**Crop-spraying quadcopter: product brief**

**Who and why**
- Small growers and spray contractors buy it from farm dealers' catalogues.
- They treat steep, wet or small plots that a tractor can't enter. One person drives out with it, refills it and flies it.

**Targets**
- Payload: 16 kg of liquid.
- Mass without battery: 14.3 kg.
- Loaded hover: 4,700 W at 44.4 V, with the rotors at 3,250 rpm to limit noise.
- Flight: 8 minutes from take-off at full load, with 20% of the charge left.
- Spraying: a full load out in 6 minutes, over a 4 m swath from 1.5 m above the crop.
- Transport: within 950 x 950 x 600 mm, propellers included.
- Landing: level, full, at three times its weight, without lasting damage.
- Refill and battery change in the field, by one person, without tools.
- Holds its height over the crop and senses obstacles ahead.

**Must fit**
- The dealers' battery: 12 cells, 22 Ah, 173 wide x 237 long x 116 mm high, each size within 2 mm, 6.2 kg, with a 150 A anti-spark plug.
- Flat-fan spray tips coded to ISO 10625.

**Environment**
- Outdoors and wet: rain, spray drift, crop chemicals, splashing when it is rinsed.

**Volume and cost**
- 300 a year.
- Parts and labour up to USD 3,500 without battery; tooling up to USD 80,000.

**Maker**
- A machine and assembly shop with milling, turning, routing, sheet metal, welding, printing and an electronics bench. Its suppliers cover moulding, casting, forging, extrusion, composites, rubber, springs, grinding, coating and circuit boards.

**Design reasoning**

## What 16 kg of liquid asks of four rotors

I estimate 16.4 kg without battery. With the 6.2 kg pack and 16 kg of liquid, that makes 38.6 kg, or 379 N: 95 N per rotor.

The hover speed is given, so diameter settles the lift. A 32-inch rotor has a 0.518 m² disc. Its ideal power is 95 x √(95 / (2 x 1.2 x 0.518)) = 0.83 kW, or about 1.18 kW at an assumed figure of merit of 0.7. At 3,250 rpm (340 rad/s) that is 3.5 N m. A 30-inch rotor of the same shape and speed lifts (30/32)⁴ = 77% as much, which isn't enough.

The motor gives 3.4 N m continuously and 6.4 N m at peak, so thrust peaks near 175 N. I size the arms for 200 N. Direct drive needs no reducer.

The centre of mass must lie under the middle of the rotors (still to be worked out, with the tank full and empty), and the legs meet the skids 250 mm ahead of it and 290 mm behind. A level landing at three times the weight therefore puts 379 x 3 x 290 / 540 / 2 = 305 N on each front leg and 263 N on each rear one.

## Getting a 1.5 m machine into 950 mm

| Question | Chosen | Alternative, and why it loses |
|---|---|---|
| Arms | Fold on upright pins | Fixed: front motor axes 1,082 mm apart plus a 104 mm motor make 1,186 mm, over the limit |
| | | Detachable: each needs an 80 A connector and a hose joint that is opened every day |
| Tank | On top, with a sump through the frame | Flat-floored, all above: about 5 L sits higher, and the last liquid has no well to gather in |
| Battery | Under the frame, out to the rear | On top: the tank must come off first |
| Plates and tubes | Phenolic laminate | Carbon: stiffer, but dearer; the cost aim decides |
| Leads into the electronics box | Split rubber seals | Glands: 24 of them, and ring lugs don't pass small ones |

The rear arms fold 122° and the front ones 147°. The front motors then lie 135 mm further inboard, with about 70 mm between motors. Open, the rear rotors have 238 mm between their tips. The blades fold too, each on a 6 mm shoulder screw held in two hub plates.

## An arm joint that doesn't hang on its pin

At 200 N the joint face sees 200 x 0.327 = 65 N m. If the 17.9 mm high link at the pin carried that alone, it would see a couple of 3.7 kN. So the two faces butt, and an M50 x 1.5 collar draws them together in about seven turns. A lever latch pulls on one side only; the collar holds all round, except over the 19 mm slot for the link, against lift, landing and yaw, if hand-tightening preloads it enough; that preload has to be worked out before release.

The arm tube is 40 x 36 mm. At its bolt holes, 274 mm from the motor, it sees about 55 N m, or 30 MPa. The moulded arm root sees about the same stress at its own bolt holes, even without help from the liner and socket around them. Whether both bear it for life isn't shown: the holes' notch, fatigue and wet strength have to be worked out, and the walls thickened if they fall short.

Two 3 mm plates stand 42 mm apart. Each root is clamped between them on six posts that are 0.3 mm shorter than the gap, so the screws squeeze the root and not only the posts.

## A tank that lifts out

The sump finds its place in the plates' opening with 1.2 mm of play a side. Rubber strips and pads carry the tank, and two spring plungers enter pockets in the sump. With the arms open, pull both knobs, turn them to park the pins, and the tank lifts straight out. The outlet valve shuts as it leaves its coupling, and the coupling floats sideways so that the plates take the side loads.

Four 110-02 tips pass 0.8 L/min each at 3 bar, 3.2 L/min in all. Two bought diaphragm pumps, rated 3.5 L/min each, feed one side apiece.

## Legs clear of the battery's way out

The legs splay outward, so the pack slides out between the rear pair. They are 20 x 1.5 mm tube with a section modulus of 375 mm³. The worst lever is at most 166 mm, at the front bend: 305 x 166 / 375 = 135 MPa, about half the yield of 6061-T6.

## Materials and processes at 300 a year

Moulds go to the tank, its caps, the electronics box and three pieces used four times over: arm roots, nozzle flanges and boots. Most of the rest is cut from stock, which keeps tooling down.

| Pieces | Material | Process, and what it asks |
|---|---|---|
| Frame plates, hatch, tray floor and rails, nose plates | Phenolic laminate, 2 and 3 mm | Routed; flat, with rounded inner corners |
| Arm and drop tubes | Phenolic laminate | Sawn, drilled in a jig |
| Arm roots | PPS-GF40 | Moulded on a long core; 1.5° of draft |
| Hinge sockets, plugs, sleeves, collars | Aluminium 6061-T6 | Turned, then milled |
| Hinge links | Aluminium 7075-T6 | Milled in one set-up |
| Motor mounts | Aluminium 6061-T6 | Extruded profile, milled; one section throughout |
| Motor bases and bells; shafts | Aluminium 6061-T6; stainless 303 | Turned and milled; bearing seats ground |
| Propeller hubs | Aluminium 6061-T6 | Milled |
| Legs; skids | Aluminium 6061-T6 | Bent as T4, then aged; sawn |
| Skid couplers | PA6 | Turned and slit |
| Nose and tail walls | Aluminium 5052-H32 | Laser cut, then rolled or bent |
| Tank | HDPE, 3 mm | Rotational moulding; no core for the sump |
| Caps | PP | Moulded; the deep thread is cut on a lathe |
| Electronics box | PC-ABS V0 | Moulded with two slides |
| Nozzle flanges; boots | PA6-GF30; EPDM | Moulded |
| Seals and gaskets | EPDM, foam | Cut from sheet |
| Terminal guards | PA12 | Printed from powder |

Bought: stators and magnet rings, 6001 bearings, blades, speed controllers, pumps, nozzle bodies, radars, flight controller, plungers and screws.

## Leads, hoses and water

Each arm's leads and 6 mm hose run inside the root, loop through the hinge and enter the outer tube. Eight-millimetre hose joins coupling, pumps and Y pieces. The power board and flight electronics lie in a box between the plates, with the hatch as its lid. With the hatch off, a lead lifts out with its lug or plug on. A motor's plus terminal is M4 and its minus M5, and the plus lug doesn't pass an M5 screw, so a pair can't be swapped.

## Building and servicing

1. Build the arm roots with their liners, posts and hinge sockets, and set them on the lower plate.
2. Add box, board, latches, coupling, tray and nose unit; close with walls and upper plate.
3. Bolt on the landing gear.
4. Build the outer arms on the bench, draw in their leads and pin them on.
5. Connect through the hatch, press in the seals, close it.
6. Fit the tank, then the propellers.

An arm is replaced without taking the plates apart: its leads come off through the hatch, its hose at the Y piece below.

## Check against the brief

| Target | Verdict |
|---|---|
| 16 kg of liquid | To be tested; the tank is estimated at 22 L brim-full |
| 14.3 kg without battery | Missed: 16.4 kg estimated. The made parts weigh some 10 kg and must lose 2.1 kg before release; what each can save has to be worked out, and carbon plates are denser than laminate, so they save only if they are thinner, and they cost more |
| 4,700 W in loaded hover | Missed: 4 x 1.18 / 0.9 = 5.2 kW estimated. At 14.3 kg it is 5.2 x (36.5 / 38.6)^1.5 = 4.8 kW; the rest takes blades with a figure of merit of 0.72, to be found on a thrust stand before release |
| 3,250 rpm | To be tested |
| 8 minutes, 20% left | To be tested: 977 Wh x 0.8 / 5.4 kW, pumps and electronics included, = 8.7 min |
| Empty in 6 minutes | To be tested: 16 / 3.2 = 5 min |
| 4 m swath | To be tested in the downwash; the fans span 5.3 m |
| 950 x 950 x 600 mm | Met: about 820 x 850 x 525 mm |
| Landing at three times its weight | To be tested; the leg tubes hold by calculation, at 135 of 276 MPa; their sockets, bolts and the plates have still to be calculated |
| No tools, one person | Met: tank knobs, battery knob and plug work by hand |
| Height and obstacle sensing | To be tested |
| Battery | Met: 178 x 122 mm of room for at most 175 x 118 mm; foam buffers take up lengths of 235 to 239 mm |
| ISO 10625 tips | Met: 110-02, yellow, 0.8 L/min at 3 bar |
| Rain, splashes, chemicals | To be tested |
| Cost and tooling | Not costed, which must be done before release; laminate, few moulds and bought stators and magnet rings serve it |

Weak spots, all of them open:
- The latches and sealed box add mass, and full hover asks 3.5 N m of a 3.4 N m motor until some liquid is out. At the brief's 4,700 W it would be 4,700 x 0.9 / 4 / 340 = 3.1 N m; if mass and blades don't get there, it takes a stronger motor.
- A hard landing on one skid doubles the leg stress to about 270 MPa, which is close to the yield, and may bend a leg. A 2 mm tube wall would bring it to about 220 MPa, but adds mass.
- The box keeps out splashes, not a jet, and the frame's flanks are open; if rinsing gets in, they need covers.
- The battery plug is the only isolator, and all four motors at their peak draw 4 x 80 = 320 A through its 150 A contacts, over twice their rating. The flight controller is therefore to hold the climb to 2 m/s. Full hover takes 5.2 kW / 44.4 V = 117 A, pumps and electronics take 5 A, and raising 379 N at 2 m/s adds at most 0.76 / (0.7 x 0.9) = 1.2 kW, or 27 A: 149 A in all. Once the pack sags to 3.5 V a cell that becomes 149 x 44.4 / 42 = 158 A, so the climb limit must fall with the voltage. How long the plug bears 320 A has to be tested before the first loaded flight, and the speed controllers' limits lowered to suit.
- Laminate arms are less stiff than carbon; their vibration needs testing.

The model doesn't have the lighter parts and the better blades yet: it still has the made parts at their full 10 kg or so.

design.py (build123d, millimetres) builds the pieces and their assembly, and ends with product, the parts list, where each made piece names the folder of its shop programs. Its other words: bodies: what moves as one, the first standing still; joins: how the copies of a body hold; joints: a tree, each at 0 in the pose drawn; stops: copies that meet at the end of a range; cables: drawn only; order: each copy with the way it comes from, and how far; show: about six seconds of the product at work; carries: the load of its use; yearly: how many are made in a year; spec: the ratings, loads, sizes and flows of such a product; drives: what moves each axis; tools: tool points with their payload; balances: it walks, flies, swims or balances. Part 1 of 5:

FILE: design.py
"""F16 agricultural spraying quadcopter with its arms folded. x to its right, y to its nose, z up."""

import math
from functools import cache

from build123d import *


CLEAR = {3: 3.4, 4: 4.5, 5: 5.5}  # clearance holes of the metric screws
PITCH = {3: 0.5, 4: 0.7, 5: 0.8, 12: 1.75}
LEAD = 0.5  # lead-in chamfers
UP, DOWN = (Align.CENTER, Align.CENTER, Align.MIN), (Align.CENTER, Align.CENTER, Align.MAX)

ARM_Z, DECK_GAP, PLATE_T, THIN_T = 308, 42, 3, 2
DECK_Z, ROOF_Z = ARM_Z - DECK_GAP / 2, ARM_Z + DECK_GAP / 2
BELLY_Z, TOP_Z = DECK_Z - PLATE_T, ROOF_Z + PLATE_T
NOSE_Y, TAIL_Y, NOSE_R, TAIL_R = 278, -269, 50, 8
WALL_T, WALL_RIM, WALL_END, WALL_SIDE = 1.5, 4, -169, 26.5
TAIL_STEPS = ((49, 23), (10, 21))  # heading and length of the tail wall's flanks, from the arm inward
TAB_L, TAB_PLAY = 12, 0.2
NOSE_TABS, TAIL_TABS = (-55, 0, 55), (-45, 45)
FLANK = ((152, 105), (143, 40), (143, -95), (153, -140))
POST_D, POST_TAP = 6, 8
ROOT_NIP = 0.3  # the posts in the arm roots are shorter by more than a moulding scatters, so that the deck screws clamp the roots
BLOCK_SIZE, BLOCK_EDGE, BLOCK_HOLE_D, BLOCK_HOLE_Y = (25, 15), 4, 8, 5  # the blocks that take the legs' moment into both plates
SIDE_POSTS = ((142, 126), (138, 66), (134, -20), (146, -152), (48, 264), (30, 184))  # the second stiffens the upper plate beside the sump, the last backs the tank's coupling
TAIL_POST = (0, -258)
HATCH_Y, HATCH_W, HATCH_L, HATCH_LAP, PRESS_NUT_HOLE = -113, 133, 216, 12, 4.2
CUSHION_X, CUSHION_W, CUSHION_H, CUSHION_Y = 91, 10, 6, (-166, 232)  # the rubber strips that carry the tank clear of all screw heads
PAD_D, PAD_H, PADS_Y = 20, CUSHION_H - THIN_T, (-70, -140, -205)  # on the hatch, under the middle of the tank's floor
BELLY_WINDOW = (76, 80, 10)  # lightens the lower plate under the power board
HOSE_HOLE, NOSE_HOLE, LEAD_HOLE, TRAY_HOLE = (124, 88), (40, 228), (130, -128), (-114, -12)
GROMMET_D, GROMMET_BORE = 20, 16
CLAMP_AT, CLAMP_SIZE, CLAMP_PITCH, BATTERY_LEAD_D, CLAMP_SQUEEZE = (104, -100), (9, 32, 9.5), 24, 6.5, 1  # strain relief of the battery leads

# Arms: x runs outward from the hinge's butt face, y toward the side that the arm folds to
ARM_ANGLE, HINGE_Y, MOTOR_X = 41, 316, 327
ARMS = {  # side, end, half the distance between the hinges, angle folded
    "rear left": (-1, -1, 278, 122), "rear right": (1, -1, 278, 122),
    "front left": (-1, 1, 294, 147), "front right": (1, 1, 294, 147)}
TUBE_D, TUBE_WALL, TUBE_PLAY, BORE_PLAY, ROOT_PLAY = 40, 2, 0.06, 0.2, 0.15
ROOT_W, ROOT_R, ROOT_END, ROOT_BOX, ROOT_WALL, ROOT_DRAFT = 50, 5, -245, -160, 2.3, 1.5
ROOT_POSTS = [(x, y) for x in (-173, -205, -237) for y in (-16, 16)]
LINER_D, LINER_WALL, LINER_L = 33, 1.5, 50  # bonded into the root where the hinge socket pinches it
SLEEVE_D, SLEEVE_END, SOCKET_SEAT, SOCKET_BORE, SOCKET_FACE = 45, 66, 27, 36, 4
THREAD_D, THREAD_PITCH, THREAD_L, RELIEF_D, RELIEF_END = 50, 1.5, 11, 47, 14.5
THREAD_ROOM = 0.15  # the socket's thread is cut so much under size and the collar's over: hard anodised, they run as 6g in 6H
PIN_X, PIN_Y, PIN_D, PIN_L, PIN_THREAD, EYE_R, EAR_H = -20, 24, 5, 30, 8, 5.5, 29.8
SLOT_BACK, SLOT_R, LINK_H = -17, 5.5, 17.9
# Two disc springs (650 N) clamp the link between a bush and a friction washer: 1.4 N m keep a folded arm where it is put
PIN_BUSH_D, PIN_BUSH_L, FRICTION_D, FRICTION_T, DISC_H = 7, 7, 10, 0.5, 1.1
SLOT_H, PIN_HEAD_Z = LINK_H + 2 * FRICTION_T, LINK_H / 2 + PIN_BUSH_L
LUG_H, LUG_L, LUG_Y, LUG_FILLET, PINCH_Y, PINCH_PITCH = 14, 21, 29.5, 6.5, 25.7, 11
SLIT_W, SLIT_D, SLIT_Y, SLEEVE_SLIT = 1.5, 40, 36, 59  # the saw, and where its middle runs
BOLT_X, BOLT_SEAT, BOLT_SPOT = 53, 21.8, 9
PLUG_D, PLUG_L, PLUG_BORE, PLUG_SLOT, PLUG_SLOT_END, PLUG_SLOT_H, PLUG_SLOT_R = 48, 20.5, 32, 18, 20, 18, 4.5
LINK_Y, LINK_W, LINK_KNEE, DOWELS, DOWEL_D, DOWEL_L, DOWEL_SEAT = 11, 9, -8, (4.5, 12.5), 4, 36, 19
DOWEL_TIGHT, DOWEL_FREE = DOWEL_D - 0.03, DOWEL_D + 0.02  # reamed: in the plug, in the link
COLLAR_D, COLLAR_STEP_D, COLLAR_STEP, COLLAR_L, COLLAR_BORE, COLLAR_LIP, COLLAR_THREAD = 58, 54, 6, 38, 48.4, 7, 12
COLLAR_X, COLLAR_FLUTES, COLLAR_FLUTE_D, COLLAR_FLUTE_DEPTH = SLEEVE_END - LUG_L - COLLAR_L, 14, 9, 1.8
COLLAR_TRAVEL = COLLAR_X + COLLAR_L - COLLAR_LIP - PLUG_L
RING_CORD, RING_GROOVE_D, RING_GROOVE_W = 2, 48.3, 2.7  # O-ring 45 x 2
TUBE_END, LEAD_X, LEAD_D = MOTOR_X + 23, MOTOR_X - 120, 18  # the hole under the speed controller, which passes its leads and their lugs

# Motor mount: x from the motor's axis
MOUNT_IN, MOUNT_BODY, MOUNT_OUT, MOUNT_TOP, MOUNT_PAD_W, MOUNT_PAD_T, MOUNT_NECK = -50, 22, 45, 26, 64, 4, 26
MOUNT_BLOCK_W, MOUNT_BOTTOM, MOUNT_PINCH_Z, MOUNT_PINCH = 22, -31, -26.5, (-46, -16, 14)
MOUNT_WINDOWS, MOUNT_WINDOW, MOUNT_BOLT_X, MOUNT_HOSE_X, MOUNT_HOSE_D = (-26, -6, 14), (7, 22), -41, 31, 8
MOUNT_PAD_IN, MOUNT_PAD_STUB = -24, 28  # further in the pad is narrow, and leaves the motor's vents open
MOUNT_DRAIN = (6, 1.5)  # a channel along the pad drains the room under the motor's lower bearing
MOTOR_SCREWS = [(x, y) for x in (-16, 16) for y in (-27, 27)]
LAMP_D, LAMP_L, LAMP_SPIGOT, LAMP_SCREW_X = 45, 18, 9, 40.5
ESC_IN, ESC_OUT, ESC_W, ESC_TOP, ESC_STRAP_X, ESC_EAR_Z, ESC_EAR_Y = -170, -56, 48, 50, -164, 17, 27.5
STRAP_W, STRAP_T, STRAP_LUG = 10, 2.5, (6, 16)

# Motor: z from the underside of its base
MOTOR_D, BASE_H, BASE_WALL, BASE_FLOOR, BASE_BOSS_D, BASE_BOSS_H = 104, 17, 2.5, 3, 8, 8
BASE_GROOVES, BASE_GROOVE = (4.5, 8, 11.5), (1.5, 0.8)
BASE_VENT_D, BASE_VENT_R, BASE_VENTS, BASE_NOTCH_W = 12, 40, (-30, 0, 30, 90, 150, 210, 270), 16
TOWER_D, TOWER_FOOT_D, TOWER_H, SHOULDER_D = 36, 42, 35, 24.5
BEARING_D, BEARING_BORE, BEARING_W, BEARING_Z, PRELOAD_GAP = 28, 12, 8, (4, 25), 0.8  # bearing 6001
STATOR_D, STATOR_Z, STATOR_H, STATOR_YOKE_D, STATOR_SLOTS, COIL_END = 90, 19.5, 16, 62, 36, 3
RING_D, RING_BORE, RING_Z, RING_H, MAGNETS, MAGNET_T = 102, 97, 18, 18, 42, 2.8
BELL_SPIGOT, BELL_SKIRT_BORE, BELL_ROOF, BELL_RIM, BELL_CROWN, BELL_TOP = 2, 94, 39.5, 41.5, 42.5, 44
BELL_BOSS_D, BELL_BOSS_Z, BELL_HUB_D, BELL_VENTS, BELL_VENT_W = 42, 36.5, 16.5, 8, 20
SHAFT_Z, SHAFT_HEAD_D, SHAFT_HEAD_H, SHAFT_PRESS, CLIP_T, CLIP_GROOVE_D = 1.2, 16, 6, 0.04, 1, 11.5
SHAFT_D, SHAFT_BORE, BELL_BORE = BEARING_BORE + 0.005, 8, 12.5  # the journals are ground to k5, and pass freely through the bell
SHAFT_ROOF = 4  # the bore is blind, and the head ends level with the hub's window: no water runs down the shaft or stands on it

# Propeller, 32 inch: z from the top of the bell
PIVOT_X, PROP_R, HUB_T, HUB_CAP_T, HUB_BLOCK, HUB_BLOCK_R, HUB_SCREW = 38, 406, 6, 4, 32, 4, 11
HUB_WINDOW, CAP_BOSS_D, CAP_BOSS_H, CAP_BOSS_BEVEL = 14, 25, 4, 3
BLADE_ROOT_R, BLADE_ROOT_T, WASHER_D, WASHER_T, BUSH_D, WAVE_T, WAVE_GAP = 13, 12, 22, 0.5, 10, 0.2, 1.2  # a wave washer under each blade gives its pivot friction, and holds it up against the cap, which takes its lift
# Each pivot is a shoulder screw, fitted in both cheeks, with its head sunk in the hub and a lock nut sunk in the cap
PIVOT_D, PIVOT_L, PIVOT_THREAD, PIVOT_HEAD, PIVOT_SINK, NUT_SEAT, NUT_WELL_D = 6, 20, 8, (10, 4.5), 3, 3.3, 12.5
HUB_GAP = BLADE_ROOT_T + 2 * WASHER_T + WAVE_GAP
BLADE_FOLD = 118.5
BLADE_ROWS = [  # from the pivot: chord ahead of the axis, behind it, pitch angle, thickness, rise
    (26, 12.9, 12.9, 0, 11.8, 0), (40, 16, 17, 9, 10, 0), (62, 22, 31, 18, 7.5, 0), (90, 26, 42, 19, 6, 0), (130, 26, 41, 16, 5.2, 0.5),
    (180, 23, 35, 13, 4.4, 1), (240, 19, 28, 10, 3.5, 2), (300, 14, 21, 8, 2.6, 3), (345, 8, 15, 7, 1.8, 3.5), (PROP_R - PIVOT_X, -1, 9, 6, 1, 4)]
PROP_POSES = {  # headings on the floor plan: the hub, its first blade, its second blade
    "rear left": (184, 289, 86), "rear right": (0, -94, 88), "front left": (180, 90, 98), "front right": (0, -88, 81)}

# Nozzles: z from the underside of the motor mount
NOZZLE_X, FLANGE_L, FLANGE_W, FLANGE_T, FLANGE_BOSS_D, FLANGE_BOSS_H, FLANGE_WALL, FLANGE_DRAFT = -16, 64, 40, 3, 38, 22, 2.5, 8
FLANGE_SCREWS = [(x, y) for x in (-24, 24) for y in (-6, 6)]
BOOT_D, BOOT_HEAD_D, BOOT_L, BOOT_SQUEEZE, DROP_D, DROP_WALL, DROP_Z = 20, 24, 68, 1, 13, 1.5, (-6, -150)
BOOT_BOLT_Z, BOOT_PINCH = -26, 0.4  # the cross bolt through boot and drop tube, and how far its head and nut sink into the rubber
VALVE_TOP, VALVE_Z, NOZZLE_CAP_Z, NOZZLE_CAP_H, TIP_Z = -137, -160, -184, 22, -211
VALVE_HEADINGS = {"rear left": 115, "rear right": 165, "front left": -20, "front right": 215}

# Landing gear
LEG_D, LEG_WALL, LEG_BEND_R, LEG_SLOPE, SKID_X, SKID_Z = 20, 1.5, 45, 41, 268, 16
LEGS = {  # end, where its axis meets the frame, heading off the long axis, run to the knee, y of the heel, y of the coupler
    "front": (1, (104, 245), 29, 228, 348, 250), "rear": (-1, (107, -211), 30, 295, -386, -290)}
SHOE_W, SHOE_SEAT, SHOE_L, SHOE_HEEL, SHOE_TOE, SHOE_DEPTH, SHOE_NECK, SHOE_CHAMFER = 25, 23, 53, -13, 22, 14, 36, 6
SHOE_SCREWS, SHOE_TAP, SHOE_LUG, SHOE_PINCH = (-5, 12), 9, (12, 12, 20.5), 16.5
SHOE_BOLT_X, SHOE_BOLT_HOLE = 31, 4.1  # the cross bolt that keeps a leg from turning in its socket
COUPLER_L, COUPLER_D, COUPLER_END_D, COUPLER_BAND, COUPLER_BOLT = 42, 2 * SKID_Z, 28, 18, 14.5
COUPLER_BEAD_D, COUPLER_BEAD, COUPLER_PINCH_Y, COUPLER_PINCH_SEAT = 30, 2, 12.6, 5

# Battery tray: outlines as (y, z). Its room, 178 wide and 122 high, takes a cased 12-cell 22 Ah pack, each of whose sizes may be 2 mm out.
PACK = (173, 237, 116)
HANGER_X, HANGER_T, TRAY_Z, FLOOR_Z, RAIL_Z, RAIL_H, RAIL_Y, STOP_Y = 92, 8, 154, 159, 220, 30, (3, -214), 7
REBATE_Z = FLOOR_Z + PLATE_T
FRONT_HANGER = [(STOP_Y, BELLY_Z), (STOP_Y, TRAY_Z), (0, TRAY_Z), (0, REBATE_Z), (-21, REBATE_Z), (-21, BELLY_Z)]
REAR_HANGER = [(-226, BELLY_Z), (-226, 260), (-187, 238), (-187, 203), (-218, 177), (-218, REBATE_Z), (-237, REBATE_Z), (-237, TRAY_Z), (-245, TRAY_Z),
               (-245, 180), (-216, 205), (-216, 235), (-247, 254), (-247, BELLY_Z)]
HANGER_SCREWS, RAIL_SCREWS, FLOOR_SCREWS = {"front": (0, -14), "rear": (-231, -241)}, {"front": -7, "rear": -206}, {"front": -12, "rear": -226}
RAIL_PITCH, RAIL_LEAD, HANGER_TAP, HANGER_R, RECESS_DEPTH, SEAM = 16, 2.4, 10, 3, 2, (2.5, 0.5)
RECESSES = {  # y, z, length, width, slope
    "front": [(RAIL_SCREWS["front"] + k * 5.5, z, length, 7, 90) for z, length in ((253, 28), (188, 26)) for k in (-1, 1)], "rear": [(-217, 245, 30, 10, -31), (-216, 191, 30, 10, 40)]}
FLOOR_Y, FLOOR_SLOT_W, FLOOR_SLOT_PITCH, FLOOR_SLOT_Y = (-5, -232), 30, 43, (-104, -214)
# Foam holds the pack: two strips under the belly press it onto the floor (90 N), and two buffers on the stop press it back against the catch (35 N)
PACK_PAD_X, PACK_PAD_Y, PACK_PAD_W, PACK_PAD_H, PACK_PAD_RAMP = 70, (-30, -200), 10, 9, (25, 1.5)
BUFFER_X, BUFFER_SIZE, BUFFER_SQUEEZE = 72, (24, 24, 10), 3
# The catch is an indexing plunger under the floor's rear edge. Pulled down by its knob and turned, it stays flush with the floor; let go, it stands behind the pack.
LOCK_BLOCK, LOCK_PITCH, LOCK_TONGUE_W = (36, 18, 8), 26, 50
TERRAIN_Y, TERRAIN_SIZE, TERRAIN_PITCH = -54, (70, 76, 16), 50

# Two indexing plungers between the plates lock the tank
PLUNGER_D, PLUNGER_L, PLUNGER_HEX, PLUNGER_PIN, PLUNGER_STROKE, PLUNGER_KNOB = 12, 11, 5, 8, 8, (21, 20)
LATCH_X, LATCH_Y, LATCH_BLOCK, LATCH_PITCH = 82, 40, (PLUNGER_L, 20, 31), 12
LOCK_AT = (0, STOP_Y - BUFFER_SIZE[2] + BUFFER_SQUEEZE - PACK[1] - PLUNGER_PIN / 2)

# Pumps and nose sensors: outlines as (x, z)
BRACKET_Y, BRACKET_BAR, BRACKET_SCREW_X, BRACKET_TOP_X = 270, (44, 12, 12), 16, 7
BRACKET = [(22, BELLY_Z), (22, 236), (51, 236), (51, 182), (16, 182), (16, 152)]
PUMP_X, PUMP_BODY, PUMP_Z, PUMP_CAN, PUMP_SCREW, PUMP_SCREW_Z, PUMP_OUTLET_Z = 64, (50, 48, 52), 182, (42, 33), 19, (188, 208, 228), 197
PUMP_SEAMS = (4, 12)  # between cover, valve plate and body
CAMERA_Z, CAMERA_T, CAMERA_LAMP_X, CAMERA_LOBE_R, CAMERA_SCREW_X = 254, 12, 33, 19, 14
RADAR_Z, RADAR_SIZE, RADAR_TILT, RADAR_SCREW_X = 214, (68, 18, 62), 10, 8
MAST_OUT, MAST_H, MAST_D, MAST_TAB_W, MAST_TOP_D, SEAT_H, PUCK_D, PUCK_H = 24, 70, 8, 14, 30, 10, 64, 13
MAST_FOOT, MAST_PITCH, SEAT_HUB, PUCK_SCREW_R, PUCK_SCREWS = (14, 14), 7, (13, 7), 11, (120, 240)  # the screws fix the compass's heading
AERIAL_AT, AERIAL_DROP, AERIAL_L = (118, -106), 32, 88
SMA_D, SMA_PITCH, SMA_L, SMA_FLATS, SMA_NUT_H, SMA_HOLE = 6.35, 0.706, 11, 8, 2, 6.5  # SMA bulkhead socket, 1/4-36 UNS
STATUS_Z, STATUS_SIZE = 315, (22, 10, 24)
STATUS_LEAD, STATUS_HOLE, STATUS_BORE = (-6, 295), 11, 9.2  # x and z of the grommet under the lamp, which passes the lead with its plug on
PLUG_AT, PLUG_HEADING = (184, -252, 100), -20

# The electronics lie in a sealed box between the plates, whose lid is the hatch
BOX_W, BOX_L, BOX_R, BOX_WALL, BOX_FLOOR, BOX_DRAFT, BOX_SCREW, BOX_BOSS_D = HATCH_W - 3, HATCH_L - 3, 10.5, 2, 1.6, 1, (52, -211), 7
BOX_VENT, VENT_PATCH_D = (-195, 304, 4), 10  # y, z, diameter
FOAM_T, FOAM_SEATED, FOAM_LAP = 3, 2.1, 1.2
# The leads pass notches that are open to the rim. Each lies in a groove of a rubber bed, and a seal with the other half of the grooves is pushed down on it
# in the same slot. Both go in dry, and the hatch presses them together: with the hatch off, a lead lifts out with its lug or plug on
SEAL_T, SEAL_WINDOW, SEAL_MARGIN, SEAL_SQUEEZE, SEAL_PRESS, SEAL_GRIP = 5, 1.5, 4, 0.2, 0.8, 0.5
JAMB_SLOT, JAMB_WALL, JAMB_DRAFT = 5.8, 1.4, 0.6  # the slot narrows downward, and grips the bed's foot
BOX_Z, BOX_TOP = DECK_Z + BOX_FLOOR, TOP_Z - FOAM_SEATED
BOARD_Y, BOARD_W, BOARD_L, BOARD_T, BOARD_R, BOARD_STAND, BOARD_INSET = -65, 72, 108, 2.8, 3, 5.2, 5
BOARD_Z = DECK_Z + BOARD_STAND
BOARD_HOLES = [(x * (BOARD_W / 2 - BOARD_INSET), y * (BOARD_L / 2 - BOARD_INSET)) for x in (-1, 1) for y in (-1, 1)]
VOLTS, MOTOR_AMPS, SMALL_AMPS = 44.4, 80, 2  # at peak
# The heavy leads are bolted on by ring lugs. A motor's plus lug doesn't pass the M5 screw of its minus, so a pair fits only the right way round.
TERMINALS = {  # thread, width, height, the lead's diameter, the lug's length, solder pins along a side
    "Motor": (4, 11, 6.5, 4.5, 19, 3), "Motor minus": (5, 11, 6.5, 4.5, 19, 3), "Battery": (5, 16, 8, BATTERY_LEAD_D, 24, 6)}
MOTOR_POLES, BATTERY_POLES = {1: ((28, 38), (14, 26)), -1: ((28, 14), (14, 2))}, ((8, -24), (-2, -44))  # plus, minus; 1 for the front motors
TERMINAL_HOLE, TERMINAL_PITCH, LUG_T, LUG_SCREW_L = 1.6, 2.54, 1, 8
# Guards stand between plus and minus, and each lug lies in a channel that keeps it from turning
GUARDS = {"Motor": ([pole for poles in MOTOR_POLES.values() for pole in poles], 11, 42), "Battery": (BATTERY_POLES, -12, 26)}  # its poles, and its ends along the leads
GUARD_WALL, GUARD_PLAY, GUARD_WEB = 2, 0.3, 1.4
XT30, XT30_PINS, SMALL_SOCKET_Y = (10.2, 5.2, 14, 10), (14.05, 5, 1.9), (-12, -28)  # width, height, socket's and plug's length; from the mouth, pitch, hole
SIGNAL_Y, SIGNAL_Z, SIGNAL_PITCH, SIGNAL_D, COAX_D, PORT = -124, 320.5, 6, 3, 2.5, (8, 4, 4)
MODULES = {  # its place, its size, and the ports in its top
    "Flight controller": ((0, -144, BOX_Z), (73, 48, 18), {
        "front right": (28, 20), "rear right": (28, 2), "lamp": (28, -4), "front left": (-28, 20), "hub": (-28, 14), "terrain": (-28, 8), "satellite": (-28, 2), "rear left": (-28, -4),
        "radio": (28, -16), "5 V": (-28, -16)}),
    "Radio receiver": ((16, -193, BOX_Z), (62, 44, 17), {"left aerial": (-22, 2), "right aerial": (22, 2), "camera": (-2, 14), "control": (12, 14), "12 V": (-22, -14)}),
    "Power module": ((-35, -189, BOX_Z), (34, 36, 20), {}),
    "Sensor hub": ((0, 240, DECK_Z), (40, 28, 13), {"control": (-12, -8), "12 V": (12, -8), "left pump": (-12, 0), "right pump": (12, 0), "radar": (-12, 8)})}

# The tank's outlet: a valve in its spigot shuts when the tank is lifted, and the pin of the coupling opens it.
# The coupling is shut in between the plates: its skirt stands on the lower one and takes the push of docking, and its head meets the upper one when the tank is pulled off.
# Sideways it floats 1.5 mm in a rubber bellows (13 N a mm), so that the plates take the tank's side loads.
COUPLING_Y, COUPLING_D, COUPLING_TOP, COUPLING_PIN, FLOAT_D, FLOAT_LIP, FLOAT_DROP, FLOAT_WALL = 200, 26, ROOF_Z - 0.3, 7, 38, 2, 7, 1.2
COUPLING_SKIRT, COUPLING_HEAD_D, SPIGOT_HOLE = (46.5, 42.5, 5.5), 32, 22  # the skirt: outside, inside, height
SPIGOT_D, SPIGOT_BORE, SPIGOT_Z, SPIGOT_RING_Z, OUTLET_VALVE_D, OUTLET_VALVE_L, BARB_D, BARB_L = 16, 6, 302, 310, 10, 18, 9, 6

# Tank
TANK_Z, TANK_WALL = TOP_Z + CUSHION_H, 3
# One row at each place along the tank: y, how far the row leans forward with height, the floor's height, its half width, then
# (half width, height) of waist, belt, cheek, gutter, shoulder, shelf, ridge foot and ridge edge, and the height of the crest.
TANK_ROWS = [
    (-288, -0.16, 356, 18, (20, 366), (22, 376), (22, 386), (22, 395), (21, 402), (16, 405), (11, 406), (6, 407), 408),
    (-287, -0.16, 344, 46, (50, 361), (52, 377), (53, 391), (53, 402), (51, 412), (39, 419), (25, 422), (13, 423), 424),
    (-280, -0.15, TANK_Z, 68, (72, 360), (74, 381), (75, 396), (74, 409), (70, 421), (52, 429), (32, 432), (16, 433), 434),
    (-260, -0.1, TANK_Z, 80, (84, 360), (86, 385), (85, 400), (83, 412), (79, 426), (57, 433), (34, 434), (17, 435), 436),
    (-245, -0.05, TANK_Z, 90, (94, 359), (100, 386), (98, 402), (90, 412), (85, 429), (60, 434), (35, 435), (18, 436), 437),
    (-238, 0, TANK_Z, 108, (112, 356), (124, 382), (116, 402), (99, 413), (90, 430), (62, 435), (35, 436), (18, 437), 438),
    (-217, 0, TANK_Z, 116, (118, 358), (134, 384), (122, 405), (105, 415), (95, 431), (64, 436), (35, 437), (18, 438), 439),
    (-195, 0, TANK_Z, 132, (137, 358), (152, 380), (136, 406), (110, 416), (99, 432), (66, 439), (35, 441), (18, 442), 443),
    (-145, 0, TANK_Z, 137, (143, 358), (149, 382), (136, 406), (112, 414), (101, 433), (66, 449), (33, 457), (20, 467), 468),
    (-90, 0, TANK_Z, 132, (136, 356), (137, 380), (129, 404), (111, 412), (101, 433), (66, 457), (29, 461), (21, 483), 485),
    (-30, 0, TANK_Z, 135, (141, 354), (141, 372), (126, 397), (110, 409), (100, 432), (66, 458), (28, 462), (20, 492), 494),
    (25, 0, TANK_Z, 135, (141, 360), (142, 388), (126, 403), (111, 413), (100, 433), (66, 458), (28, 462), (19, 506), 508),
    (70, 0, TANK_Z, 140, (148, 364), (151, 399), (132, 411), (114, 419), (100, 438), (68, 460), (28, 464), (19, 519), 521),
    (112, 0, TANK_Z, 158, (168, 364), (172, 394), (145, 416), (120, 428), (101, 445), (70, 464), (29, 468), (20, 525), 527),
    (155, 0, TANK_Z, 164, (166, 370), (182, 405), (152, 421), (126, 434), (102, 452), (72, 470), (32, 476), (22, 520), 523),
    (188, 0, TANK_Z, 156, (155, 376), (180, 409), (148, 423), (122, 438), (99, 456), (72, 475), (44, 492), (21, 506), 510),
    (228, 0, TANK_Z, 142, (141, 376), (163, 407), (134, 419), (110, 433), (89, 447), (65, 462), (42, 474), (20, 483), 487),
    (268, 0, TANK_Z, 116, (117, 372), (131, 402), (109, 411), (90, 420), (73, 430), (54, 440), (35, 447), (17, 453), 456),
    (297, 0, TANK_Z, 84, (90, 361), (93, 386), (83, 401), (69, 410), (56, 416), (41, 422), (27, 426), (13, 429), 431),
    (315, 0, 340, 46, (51, 359), (52, 378), (47, 392), (39, 400), (32, 404), (24, 408), (16, 410), (8, 412), 413),
    (320, 0, 346, 22, (25, 360), (26, 373), (24, 384), (20, 391), (17, 395), (13, 398), (9, 400), (4, 401), 402),
    (321, 0, 356, 9, (11, 364), (12, 372), (11, 379), (9, 384), (8, 387), (6, 389), (4, 390), (2, 391), 392),
]
TANK_LEAN_Z, TANK_BLEND, FLOOR_SLOPE = 390, 11.5, 0.004
GRIP_TILT = 10
GRIP_ROWS = [(0, 83, 484, 58, 15), (12, 83, 484, 59, 16), (21, 85, 485, 66, 20), (32, 92, 490, 80, 29), (55, 98, 498, 92, 39), (90, 104, 508, 104, 52)]  # x, y, z, half length, half height
SUMP_Y, SUMP_W, SUMP_L, SUMP_Z, SUMP_R, SUMP_PLAY = 91, 160, 158, 115, 14, 1.2
SUMP_KNEE, SUMP_TAPER = 274, 1.5  # under the frame its ends taper, so that it finds its opening when it hangs askew
POCKET_L, POCKET_H, POCKET_DEPTH, POCKET_DRAFT = 20, 11.5, 8, 7  # for the pins of the plungers
FLUTE_W, FLUTE_DEPTH, FLUTE_PITCH, FLUTE_Z = 34, 7, 54, (146, 262)
BOWL_D, BOWL_H = 124, 21
DRAIN_NECK_D, DRAIN_Z = 40, 74
DRAIN_AT = Pos(0, SUMP_Y, DRAIN_Z) * Rot(180, 0, 0)  # the top of the drain cap
FILLER_TILT, NECK_BLEND, NECK_TAPER, FILLER_RIM = 12, 4, 0.1, (5, 1.5)
FILLER = Pos(0, -169, 501) * Rot(FILLER_TILT, 0, 0)  # the top of the filler cap
FILLER_CAP_D, FILLER_CAP_H, FILLER_NECK_D, FILLER_BOSS_D = 108, 22, 98, 117
CAP_WALL, CAP_PLAY, GASKET_T, GASKET_SEATED = 2.5, 0.5, 2, 1.6
# The caps' threads are trapezoidal and overlap by 2 mm
CAP_PITCH, RIDGE_TOP, RIDGE_DEPTH, RIDGE_CREST, GROOVE_ROOT, FLANK_ANGLE, CAP_RELIEF = 5, -8, 2.5, 1.4, 1.8, 15, -6.5
CAP_LEDGE = 0.2  # the grooving tool stops short of the cap's roof
NECK_TURNS = {FILLER_NECK_D: 2, DRAIN_NECK_D: 1.5}
FILLER_RIBS, VENT_R, VENT_HOLE, DRAIN_CAP_D, DRAIN_CAP_H, DRAIN_RIBS = 20, 27, 8, 47, 18, 24


def sind(angle):
    return math.sin(math.radians(angle))


def cosd(angle):
    return math.cos(math.radians(angle))


def tand(angle):
    return math.tan(math.radians(angle))


def both(points):
    """The points on the right and their twins on the left."""
    return [(side * x, y) for x, y in points for side in (-1, 1)]


def hand(arm):
    """1 where the arm folds anticlockwise and its rotor turns anticlockwise, seen from above."""
    return -ARMS[arm][0] * ARMS[arm][1]


def root_at(arm):
    side, end, x, _ = ARMS[arm]
    return Pos(side * x, end * HINGE_Y, ARM_Z) * Rot(0, 0, math.degrees(math.atan2(end * sind(ARM_ANGLE), side * cosd(ARM_ANGLE))))


def arm_at(arm):
    pin = Vector(PIN_X, hand(arm) * PIN_Y)
    return root_at(arm) * Pos(pin) * Rot(0, 0, hand(arm) * ARMS[arm][3]) * Pos(-pin)


def flip(arm):
    """The hinge's pieces serve both hands: they are turned over."""
    return Rot(0 if hand(arm) > 0 else 180, 0, 0)


def mount_at(arm):
    return arm_at(arm) * Pos(MOTOR_X, 0, 0)


def motor_at(arm):
    return mount_at(arm) * Pos(0, 0, MOUNT_TOP)


def rotor_at(arm):
    return Pos(motor_at(arm).position) * Rot(0, 0, PROP_POSES[arm][0])


def hub_at(arm):
    return rotor_at(arm) * Pos(0, 0, BELL_TOP)


def pivot_at(arm, k):
    return hub_at(arm) * Rot(0, 0, 180 * k) * Pos(PIVOT_X, 0, HUB_T)


def blade_angle(arm, k):
    """How far the blade is folded from straight."""
    return (PROP_POSES[arm][k + 1] - PROP_POSES[arm][0] - 180 * k + 180) % 360 - 180


def blade_at(arm, k):
    return pivot_at(arm, k) * Rot(0, 0, blade_angle(arm, k)) * Pos(0, 0, WAVE_GAP + WASHER_T + BLADE_ROOT_T / 2)


def nozzle_at(arm):
    return mount_at(arm) * Pos(NOZZLE_X, 0, MOUNT_BOTTOM)


def valve_at(arm):
    return Pos(nozzle_at(arm).position) * Rot(0, 0, VALVE_HEADINGS[arm])


def tip_at(arm):
    """Its fan lies across the line of flight when the arm is open."""
    return Pos(nozzle_at(arm).position) * Rot(0, 0, hand(arm) * ARMS[arm][3])


def shoe_top_at(leg, side):
    """The leg socket's seat under the frame, x along the leg's heading."""
    end, (x, y), heading = LEGS[leg][:3]
    return Pos(side * x, y, BELLY_Z) * Rot(0, 0, end * (90 - side * heading))


def shoe_at(leg, side):
    return shoe_top_at(leg, side) * Rot(0, LEG_SLOPE, 0)


def plan(place):
    return place.position.X, place.position.Y


SIDES, GEAR = (-1, 1), [(leg, side) for leg in LEGS for side in (-1, 1)]
HELD_POSTS = [plan(root_at(arm) * Pos(x, y)) for arm in ARMS for x, y in ROOT_POSTS]
FREE_POSTS = both(SIDE_POSTS) + [TAIL_POST]
POSTS = HELD_POSTS + FREE_POSTS
SUNK_POSTS = [plan(root_at(arm) * Pos(x, y)) for arm in list(ARMS)[:2] for x, y in ROOT_POSTS if y * hand(arm) < 0]  # over the rear leg sockets
OPEN_POSTS = [p for p in POSTS if p not in SUNK_POSTS]
LEG_BOLTS = [plan(shoe_top_at(leg, side) * Pos(x, 0)) for leg, side in GEAR for x in SHOE_SCREWS]
HANGER_BOLTS = both([(HANGER_X + HANGER_T / 2, y) for ys in HANGER_SCREWS.values() for y in ys])
BAR_BOLTS = both([(BRACKET_TOP_X, BRACKET_Y - BRACKET_BAR[1] / 2)])
LATCH_BOLTS = both([(LATCH_X + LATCH_BLOCK[0] / 2, LATCH_Y + k * LATCH_PITCH / 2) for k in SIDES])
CLAMP_BOLTS = [(CLAMP_AT[0], CLAMP_AT[1] + k * CLAMP_PITCH / 2) for k in SIDES]
BOARD_BOLTS = [(x, y + BOARD_Y) for x, y in BOARD_HOLES]
BOX_BOLTS = both([BOX_SCREW])
HATCH_BOLTS = (both([(HATCH_W / 2 + HATCH_LAP / 2, HATCH_Y + k * (HATCH_L / 2 - HATCH_LAP)) for k in (-1, 0, 1)])
               + [(0, HATCH_Y + k * (HATCH_L + HATCH_LAP) / 2) for k in SIDES])
STOP_BOLTS, LOCK_BOLTS = both([(HANGER_X + HANGER_T / 2, RAIL_Z + k * RAIL_PITCH / 2) for k in SIDES]), both([(LOCK_PITCH / 2, LOCK_AT[1])])
TERRAIN_BOLTS = both([(TERRAIN_PITCH / 2, TERRAIN_Y + k * TERRAIN_PITCH / 2) for k in (-1, 1)])
HUB_SCREWS = [(x, y) for x in (-HUB_SCREW, HUB_SCREW) for y in (-HUB_SCREW, HUB_SCREW)]
SOCKET_PINCH = [-SLEEVE_END + LUG_L / 2 + k * PINCH_PITCH / 2 for k in (-1, 1)]
SLEEVE_PINCH = [-x for x in SOCKET_PINCH]


def spun(profile, axis=Axis.Z):
    """A body of revolution from its outline, (radius, place along the axis)."""
    with BuildPart() as body:
        with BuildSketch(Plane.XZ if axis == Axis.Z else Plane.XY):
            with BuildLine():
                Polyline([(r, a) if axis == Axis.Z else (a, r) for r, a in profile], close=True)
            make_face()
        revolve(axis=axis)
    return body.part


def rod(d, start, end):
    """A cylinder between two points."""
    start, end = Vector(start), Vector(end)
    return Solid.make_cylinder(d / 2, (end - start).length, Plane(start, z_dir=end - start))


def tapped_hole(d, depth):
    """A blind thread below z = 0, with the run-out and the point of its drill."""
    core, drilled = (d - PITCH[d]) / 2, depth + 1.5 * PITCH[d] + 0.3 * d
    return spun([(0, 1), (d / 2, 1), (d / 2, -depth), (core, -depth), (core, -drilled), (0, -drilled - core / tand(59))])


def bush(outer, bore, start, end, lead=0.3):
    """The outline of a ring with its edges broken."""
    r, b = outer / 2, bore / 2
    return [(b, start + lead), (b + lead, start), (r - lead, start), (r, start + lead), (r, end - lead), (r - lead, end), (b + lead, end), (b, end - lead)]


def rounded(corners, radius):
    """A face through the corners, each rounded by its own third number or by radius."""
    with BuildSketch() as outline:
        with BuildLine():
            Polyline([c[:2] for c in corners], close=True)
        make_face()
        for c in corners:
            if r := c[2] if len(c) > 2 else radius:
                fillet(outline.vertices().sort_by_distance((*c[:2], 0))[0], r)
    face = outline.face()
    return face if face.normal_at().Z > 0 else -face


# ---------------------------------------------------------------- frame


def wall_corners(end, out=0.0):
    """The right half of the nose's or tail's wall, from the arm to the middle; out moves it outward."""
    arm = "front right" if end > 0 else "rear right"
    x, y = plan(root_at(arm) * Pos(WALL_END + out, -hand(arm) * WALL_SIDE))
    steps = () if end > 0 else TAIL_STEPS
    headings = [*(heading for heading, _ in steps), 90 - ARM_ANGLE]
    corners = [(x, y)]
    for k, (heading, length) in enumerate(steps):
        turns = tand((heading - headings[k + 1]) / 2) + (tand((headings[k - 1] - heading) / 2) if k else 0)
        x, y = x - (length + out * turns) * cosd(heading), y + end * (length + out * turns) * sind(heading)
        corners.append((x, y))
    flat = (NOSE_Y if end > 0 else TAIL_Y) + end * out
    return [*corners, (x - abs(flat - y) / tand(headings[-1]), flat)]


def wall_line(end):
    half = wall_corners(end)
    return half + [(-x, y) for x, y in half[::-1]]


def wall_tabs(end):
    return [(x, NOSE_Y if end > 0 else TAIL_Y) for x in (NOSE_TABS if end > 0 else TAIL_TABS)]


def make_wall(end):
    with BuildPart() as wall:
        with BuildSketch(Plane.XY.offset(DECK_Z)):
            with BuildLine() as line:
                FilletPolyline(wall_line(end), radius=NOSE_R if end > 0 else TAIL_R)
            trace(line.line, line_width=WALL_T)
        extrude(amount=DECK_GAP)
        with Locations([(x, y, ARM_Z) for x, y in wall_tabs(end)]):
            Box(TAB_L, WALL_T, DECK_GAP + 2 * PLATE_T - 1)
        if end < 0:
            add(rod(STATUS_HOLE, (STATUS_LEAD[0], TAIL_Y - WALL_T, STATUS_LEAD[1]), (STATUS_LEAD[0], TAIL_Y + WALL_T, STATUS_LEAD[1])), mode=Mode.SUBTRACT)
    return wall.part


def make_nose_wall():
    return make_wall(1)


def make_tail_wall():
    return make_wall(-1)


def by_mast(along, out):
    """A point beside the left flank of the tail, measured from its corner."""
    (x, y), heading = wall_corners(-1, WALL_RIM)[1], TAIL_STEPS[0][0]
    return -x - along * cosd(heading) - out * sind(heading), y + along * sind(heading) - out * cosd(heading)


MAST_AT = by_mast(MAST_TAB_W / 2, MAST_OUT)
MAST_FEET = [(0, k * MAST_PITCH / 2) for k in SIDES]
MAST_BOLTS = [(MAST_AT[0] + x, MAST_AT[1] + y) for x, y in MAST_FEET]


def deck_outline():
    nose, tail = wall_corners(1, WALL_RIM), wall_corners(-1, WALL_RIM)
    shoulders = [(*plan(root_at(arm) * Pos(WALL_END + WALL_RIM, hand(arm) * WALL_SIDE)), 4) for arm in ("front right", "rear right")]
    half = [(*nose[1], NOSE_R + WALL_RIM), shoulders[0], *((x, y, 60) for x, y in FLANK), shoulders[1],
            *((x, y, TAIL_R + WALL_RIM * (-1) ** k) for k, (x, y) in enumerate(tail[1:]))]
    left = [(-x, y, r) for x, y, r in half[::-1]]
    tip = MAST_OUT + MAST_TAB_W / 2
    left[2:3] = [(*by_mast(along, out), r) for along, out, r in ((0, 0, 3.5), (0, tip, 6), (MAST_TAB_W, tip, 6), (MAST_TAB_W, 0, 3.5))]
    return rounded(half + left, 0)


def deck_sketch():
    """What both plates share."""
    with BuildSketch() as deck:
        add(deck_outline())
        with Locations((0, SUMP_Y)):
            RectangleRounded(SUMP_W + 2 * SUMP_PLAY, SUMP_L + 2 * SUMP_PLAY, SUMP_R + SUMP_PLAY, mode=Mode.SUBTRACT)
        with Locations(POSTS):
            Circle(CLEAR[3] / 2, mode=Mode.SUBTRACT)
        with Locations(LEG_BOLTS):
            Circle(CLEAR[4] / 2, mode=Mode.SUBTRACT)
        with Locations(wall_tabs(1) + wall_tabs(-1)):
            SlotOverall(TAB_L + 2 * WALL_T, WALL_T + TAB_PLAY, mode=Mode.SUBTRACT)
    return deck.sketch


def make_lower_plate():
    with BuildPart() as plate:
        with BuildSketch():
            add(deck_sketch())
            with Locations(HANGER_BOLTS):
                Circle(CLEAR[4] / 2, mode=Mode.SUBTRACT)
            with Locations(BAR_BOLTS + BOARD_BOLTS + BOX_BOLTS + LATCH_BOLTS + MAST_BOLTS):
                Circle(CLEAR[3] / 2, mode=Mode.SUBTRACT)
            with Locations((0, BOARD_Y)):
                RectangleRounded(*BELLY_WINDOW, mode=Mode.SUBTRACT)
            with Locations([*both([AERIAL_AT]), (0, HATCH_Y)]):  # the last clears the stub of the box's sprue
                Circle(SMA_HOLE / 2, mode=Mode.SUBTRACT)
            with Locations([*both([HOSE_HOLE, NOSE_HOLE]), LEAD_HOLE, TRAY_HOLE]):
                Circle(GROMMET_D / 2, mode=Mode.SUBTRACT)
            with Locations((0, COUPLING_Y)):
                Circle(FLOAT_D / 2, mode=Mode.SUBTRACT)
        extrude(amount=PLATE_T)
        with Locations([Pos(x, y, 0) * Rot(180, 0, 0) for x, y in SUNK_POSTS]):
            CounterSinkHole(CLEAR[3] / 2, 3.4, PLATE_T, 90)
    return plate.part


def make_upper_plate():
    with BuildPart() as plate:
        with BuildSketch():
            add(deck_sketch())
            with Locations((0, HATCH_Y)):
                RectangleRounded(HATCH_W, HATCH_L, HATCH_LAP, mode=Mode.SUBTRACT)
            with Locations(HATCH_BOLTS):
                Circle(PRESS_NUT_HOLE / 2, mode=Mode.SUBTRACT)
            with Locations((0, COUPLING_Y)):
                Circle(SPIGOT_HOLE / 2, mode=Mode.SUBTRACT)
            with Locations(CLAMP_BOLTS):
                Circle(CLEAR[3] / 2, mode=Mode.SUBTRACT)
            with Locations(MAST_AT):
                Circle(MAST_D / 2 + 0.15, mode=Mode.SUBTRACT)  # steadies the mast
        extrude(amount=PLATE_T)
    return plate.part


def make_hatch():
    with BuildPart() as hatch:
        with BuildSketch():
            with Locations((0, HATCH_Y)):
                RectangleRounded(HATCH_W + 2 * HATCH_LAP, HATCH_L + 2 * HATCH_LAP, HATCH_LAP)
            with Locations(HATCH_BOLTS):
                Circle(CLEAR[3] / 2, mode=Mode.SUBTRACT)
        extrude(amount=THIN_T)
    return hatch.part


def lead_z(kind):
    """The height of a heavy lead where it leaves its lug."""
    _, _, height, d, *_ = TERMINALS[kind]
    return BOARD_Z + BOARD_T + height + d / 2 + 0.5


def signal_y(k):
    return SIGNAL_Y - k * SIGNAL_PITCH


SMALL_LEAD_D, SMALL_LEAD_Z = 4, BOARD_Z + BOARD_T + 3
MOTOR_LEADS = [(BOARD_Y + y, lead_z("Motor"), TERMINALS["Motor"][3]) for poles in MOTOR_POLES.values() for _, y in poles] + [(BOARD_Y + SMALL_SOCKET_Y[0], SMALL_LEAD_Z, SMALL_LEAD_D)]
SEALS = {  # the sides of the box that have the seal and its bed, and the leads (y, z, diameter) between the two
    "Left lead": ((-1,), MOTOR_LEADS), "Right lead": ((1,), MOTOR_LEADS + [(BOARD_Y + y, lead_z("Battery"), BATTERY_LEAD_D) for _, y in BATTERY_POLES]),
    "Signal": (SIDES, [(signal_y(k), SIGNAL_Z, SIGNAL_D if k < 5 else COAX_D) for k in range(6)])}


def seal_ends(name, margin):
    """The two places along the box that lie so far outside a seal's leads."""
    leads = SEALS[name][1]
    return min(y - d / 2 for y, _, d in leads) - margin, max(y + d / 2 for y, _, d in leads) + margin


def seal_outline(name, margin, bottom, radius=0):
    """A wedge in the box's side from the rim down to bottom, so far outside a seal's leads."""
    (y0, y1), taper = seal_ends(name, margin), (BOX_TOP - bottom) * tand(BOX_DRAFT)
    return rounded([(y0, BOX_TOP, 0), (y0 + taper, bottom), (y1 - taper, bottom), (y1, BOX_TOP, 0)], radius)


def box_outline(inset):
    with BuildSketch() as outline:
        with Locations((0, HATCH_Y)):
            RectangleRounded(BOX_W - 2 * inset, BOX_L - 2 * inset, BOX_R - inset)
    return outline.sketch


def box_body(inset, bottom):
    with BuildPart() as body:
        with BuildSketch(Plane.XY.offset(BOX_TOP)):
            add(box_outline(inset))
        extrude(amount=bottom - BOX_TOP, taper=BOX_DRAFT)
        fillet(body.edges().group_by(Axis.Z)[0], 1.5 * BOX_WALL - inset)
    return body.part


def notch_outline(name):
    return seal_outline(name, SEAL_WINDOW, min(z - d / 2 for _, z, d in SEALS[name][1]) - SEAL_WINDOW, SEAL_WINDOW)


def box_windows(side):
    """What one side of the box leaves open for its leads, and on the right for its vent."""
    with BuildPart() as windows:
        with BuildSketch(Plane.YZ.offset(side * BOX_W / 2)):
            for name, (sides, _) in SEALS.items():
                if side in sides:
                    add(notch_outline(name))
            if side > 0:
                with Locations(BOX_VENT[:2]):
                    Circle(BOX_VENT[2] / 2)
        extrude(amount=2 * BOX_WALL + JAMB_SLOT + JAMB_WALL, both=True)
    return windows.part

def jamb_block(name, side, wall, taper):
    """The slot of a seal behind the box's side, grown by wall."""
    (y0, y1), depth = seal_ends(name, SEAL_MARGIN + wall), BOX_WALL + JAMB_SLOT + wall
    with BuildPart() as block:
        with BuildSketch(Plane.XY.offset(BOX_TOP)):
            with Locations((side * BOX_W / 2, (y0 + y1) / 2)):
                Rectangle(2 * depth, y1 - y0)
        extrude(amount=BOX_Z - BOX_TOP, taper=taper)
    return block.part


def box_jambs(side):
    """The ribs that make the seals' slots in one side of the box."""
    names = [name for name, (sides, _) in SEALS.items() if side in sides]
    with BuildPart() as jambs:
        for name in names:
            add(jamb_block(name, side, JAMB_WALL, -JAMB_DRAFT))
        for name in names:
            add(jamb_block(name, side, 0, BOX_DRAFT), mode=Mode.SUBTRACT)
        add(box_body(BOX_WALL / 2, BOX_Z - BOX_FLOOR / 2), mode=Mode.INTERSECT)
    return jambs.part


def make_electronics_box():  # its screws are set in sealant
    with BuildPart() as box:
        add(box_body(0, DECK_Z))
        add(box_body(BOX_WALL, BOX_Z), mode=Mode.SUBTRACT)
        for side in SIDES:
            add(box_jambs(side))
            add(box_windows(side), mode=Mode.SUBTRACT)
        with Locations([(x, y, BOX_Z) for x, y in BOARD_BOLTS + BOX_BOLTS]):
            Cone(BOX_BOSS_D / 2 + (BOARD_Z - BOX_Z) * tand(BOX_DRAFT), BOX_BOSS_D / 2, BOARD_Z - BOX_Z, align=UP)
            Hole(CLEAR[3] / 2)
    return box.part


def make_hatch_gasket():  # closed-cell EPDM, which the rim of the box and the lead seals press into
    with BuildPart() as gasket:
        with BuildSketch():
            add(box_outline(-FOAM_LAP))
            add(box_outline(BOX_WALL + JAMB_SLOT + JAMB_WALL), mode=Mode.SUBTRACT)
        extrude(amount=FOAM_T)
    return gasket.part


def make_seal_half(name, mode):  # EPDM of 40 Shore A, a little longer and higher than its slot
    """A seal, or with Mode.INTERSECT its bed: they part on a line through the middles of their leads."""
    leads, (y0, y1), bottom = sorted(SEALS[name][1]), seal_ends(name, 2 * SEAL_MARGIN), BOX_Z - SEAL_PRESS
    parting = [(y + k * (d + 1) / 2, z) for y, z, d in leads for k in SIDES]
    with BuildPart() as half:
        with BuildSketch():
            add(seal_outline(name, SEAL_MARGIN + SEAL_SQUEEZE, bottom))
            add(rounded([(y0, DECK_Z), (y0, parting[0][1]), *parting, (y1, parting[-1][1]), (y1, DECK_Z)], 0), mode=mode)
            for y, z, d in leads:
                with Locations((y, z)):
                    Circle((d - SEAL_GRIP) / 2, mode=Mode.SUBTRACT)
        extrude(amount=SEAL_T)
    return half.part


def make_left_lead_seal():
    return make_seal_half("Left lead", Mode.SUBTRACT)


def make_right_lead_seal():
    return make_seal_half("Right lead", Mode.SUBTRACT)


def make_signal_seal():
    return make_seal_half("Signal", Mode.SUBTRACT)


def make_left_lead_bed():
    return make_seal_half("Left lead", Mode.INTERSECT)


def make_right_lead_bed():
    return make_seal_half("Right lead", Mode.INTERSECT)


def make_signal_bed():
    return make_seal_half("Signal", Mode.INTERSECT)


def make_tank_cushion():
    with BuildPart() as strip:
        Box(CUSHION_W, CUSHION_Y[1] - CUSHION_Y[0], CUSHION_H)
    return strip.part


def make_latch_block():
    with BuildPart() as block:
        Box(*LATCH_BLOCK, align=UP)
        with Locations(Pos(0, 0, ARM_Z - DECK_Z) * Rot(0, 90, 0)):
            Hole(PLUNGER_D / 2)
        with Locations([Pos(0, k * LATCH_PITCH / 2, 0) * Rot(180, 0, 0) for k in SIDES]):
            Hole(3 / 2, POST_TAP)
    return block.part


def make_pillar(length):
    with BuildPart() as post:
        add(spun([(0, 0), *bush(POST_D, 0, 0, length)[2:6], (0, length)]))
        with Locations(Rot(180, 0, 0), Pos(0, 0, length)):
            Hole(3 / 2, POST_TAP)
    return post.part


def make_post():
    return make_pillar(DECK_GAP)


def make_root_post():  # left bright, so that it isn't taken for the longer post
    return make_pillar(DECK_GAP - ROOT_NIP)


BLOCK_MIDDLE = sum(SHOE_SCREWS) / 2
BLOCK_BOLTS = [(x - BLOCK_MIDDLE, 0) for x in SHOE_SCREWS]


def make_leg_block():
    with BuildPart() as block:
        with BuildSketch():
            with Locations((0, BLOCK_SIZE[1] / 2 - BLOCK_EDGE)):
                Rectangle(*BLOCK_SIZE)
            with Locations(BLOCK_BOLTS):
                Circle(CLEAR[4] / 2, mode=Mode.SUBTRACT)
            with Locations((0, BLOCK_HOLE_Y)):
                Circle(BLOCK_HOLE_D / 2, mode=Mode.SUBTRACT)
        extrude(amount=DECK_GAP)
    return block.part


def root_section(x, width, height, radius):
    """Outside of the arm root across x, with draft from the parting."""
    top = width / 2 - height / 2 * tand(ROOT_DRAFT)
    face = rounded([(width / 2, 0, 0), (top, height / 2), (-top, height / 2), (-width / 2, 0, 0), (-top, -height / 2), (top, -height / 2)], radius)
    return Plane.YZ.offset(x) * face


def root_outside():
    with BuildPart() as root:
        loft([root_section(ROOT_END, ROOT_W, DECK_GAP, ROOT_R), root_section(ROOT_BOX, ROOT_W, DECK_GAP, ROOT_R), root_section(-SLEEVE_END, TUBE_D + 1, TUBE_D + 0.4, TUBE_D / 2 - 0.3)], ruled=True)
        r = (TUBE_D - ROOT_PLAY) / 2
        add(spun([(0, -SLEEVE_END), (r, -SLEEVE_END), (r, -SOCKET_SEAT - LEAD), (r - LEAD, -SOCKET_SEAT), (0, -SOCKET_SEAT)], Axis.X))
    return root.part


def root_core(past=0):
    """The room inside the root, which narrows toward the hinge."""
    inside = lambda x: 2 * ROOT_WALL + 2 * (x - ROOT_END) * tand(0.55)
    with BuildPart() as core:
        for x, width in ((ROOT_END - past, ROOT_W), (ROOT_BOX, ROOT_W), (-SLEEVE_END, DECK_GAP), (-SOCKET_SEAT + past, DECK_GAP)):
            with BuildSketch(Plane.YZ.offset(x)):
                height = DECK_GAP - inside(x)
                RectangleRounded(width - inside(x), height, ROOT_R - ROOT_WALL if x < -SLEEVE_END else height / 2 - 0.1)
        loft(ruled=True)
    return core.part


def make_arm_root():
    with BuildPart() as root:
        add(root_outside())
        add(root_core(1), mode=Mode.SUBTRACT)
        with Locations(ROOT_POSTS):
            Hole(POST_D / 2 + 0.05)
        with Locations((-BOLT_X, 0)):
            Hole(CLEAR[4] / 2)
    return root.part


def make_root_liner():
    with BuildPart() as liner:
        with BuildSketch(Plane.YZ.offset(-SOCKET_SEAT)):
            Circle(LINER_D / 2)
            Circle(LINER_D / 2 - LINER_WALL, mode=Mode.SUBTRACT)
        extrude(amount=-LINER_L)
        with Locations((-BOLT_X, 0)):
            Hole(CLEAR[4] / 2)
    return liner.part


MAST_L, SEAT_BORE = MAST_H - SEAT_H + SEAT_HUB[1], MAST_D + 0.1
MAST = [(MAST_D / 2 - LEAD, MAST_L), (MAST_D / 2, MAST_L - LEAD), (MAST_D / 2, MAST_FOOT[1] + 2), (MAST_FOOT[0] / 2, MAST_FOOT[1]), (MAST_FOOT[0] / 2, 0)]
SEAT = [(SEAT_HUB[0] / 2 - LEAD, 0), (SEAT_HUB[0] / 2, LEAD), (SEAT_HUB[0] / 2, SEAT_HUB[1]), (MAST_TOP_D / 2 - LEAD, SEAT_HUB[1]), (MAST_TOP_D / 2, SEAT_HUB[1] + LEAD), (MAST_TOP_D / 2, SEAT_H)]
PUCK_BOLTS = [(PUCK_SCREW_R * cosd(a), PUCK_SCREW_R * sind(a)) for a in PUCK_SCREWS]


def make_antenna_mast():
    with BuildPart() as mast:
        add(spun([(0, MAST_L), *MAST, (0, 0)]))
        with Locations([Pos(x, y, 0) * Rot(180, 0, 0) for x, y in MAST_FEET]):
            Hole(3 / 2, POST_TAP)
        with Locations(Pos(0, 0, MAST_L - SEAT_HUB[1] / 2) * Rot(0, 90, 0)):
            Hole(3 / 2)
    return mast.part


def make_antenna_seat():
    with BuildPart() as seat:
        add(spun([(SEAT_BORE / 2, 0), *SEAT, (0, SEAT_H), (0, SEAT_HUB[1]), (SEAT_BORE / 2, SEAT_HUB[1])]))
        add(rod(CLEAR[3], (0, 0, SEAT_HUB[1] / 2), (SEAT_HUB[0], 0, SEAT_HUB[1] / 2)), mode=Mode.SUBTRACT)
        with Locations(PUCK_BOLTS):
            Hole(CLEAR[3] / 2)
    return seat.part
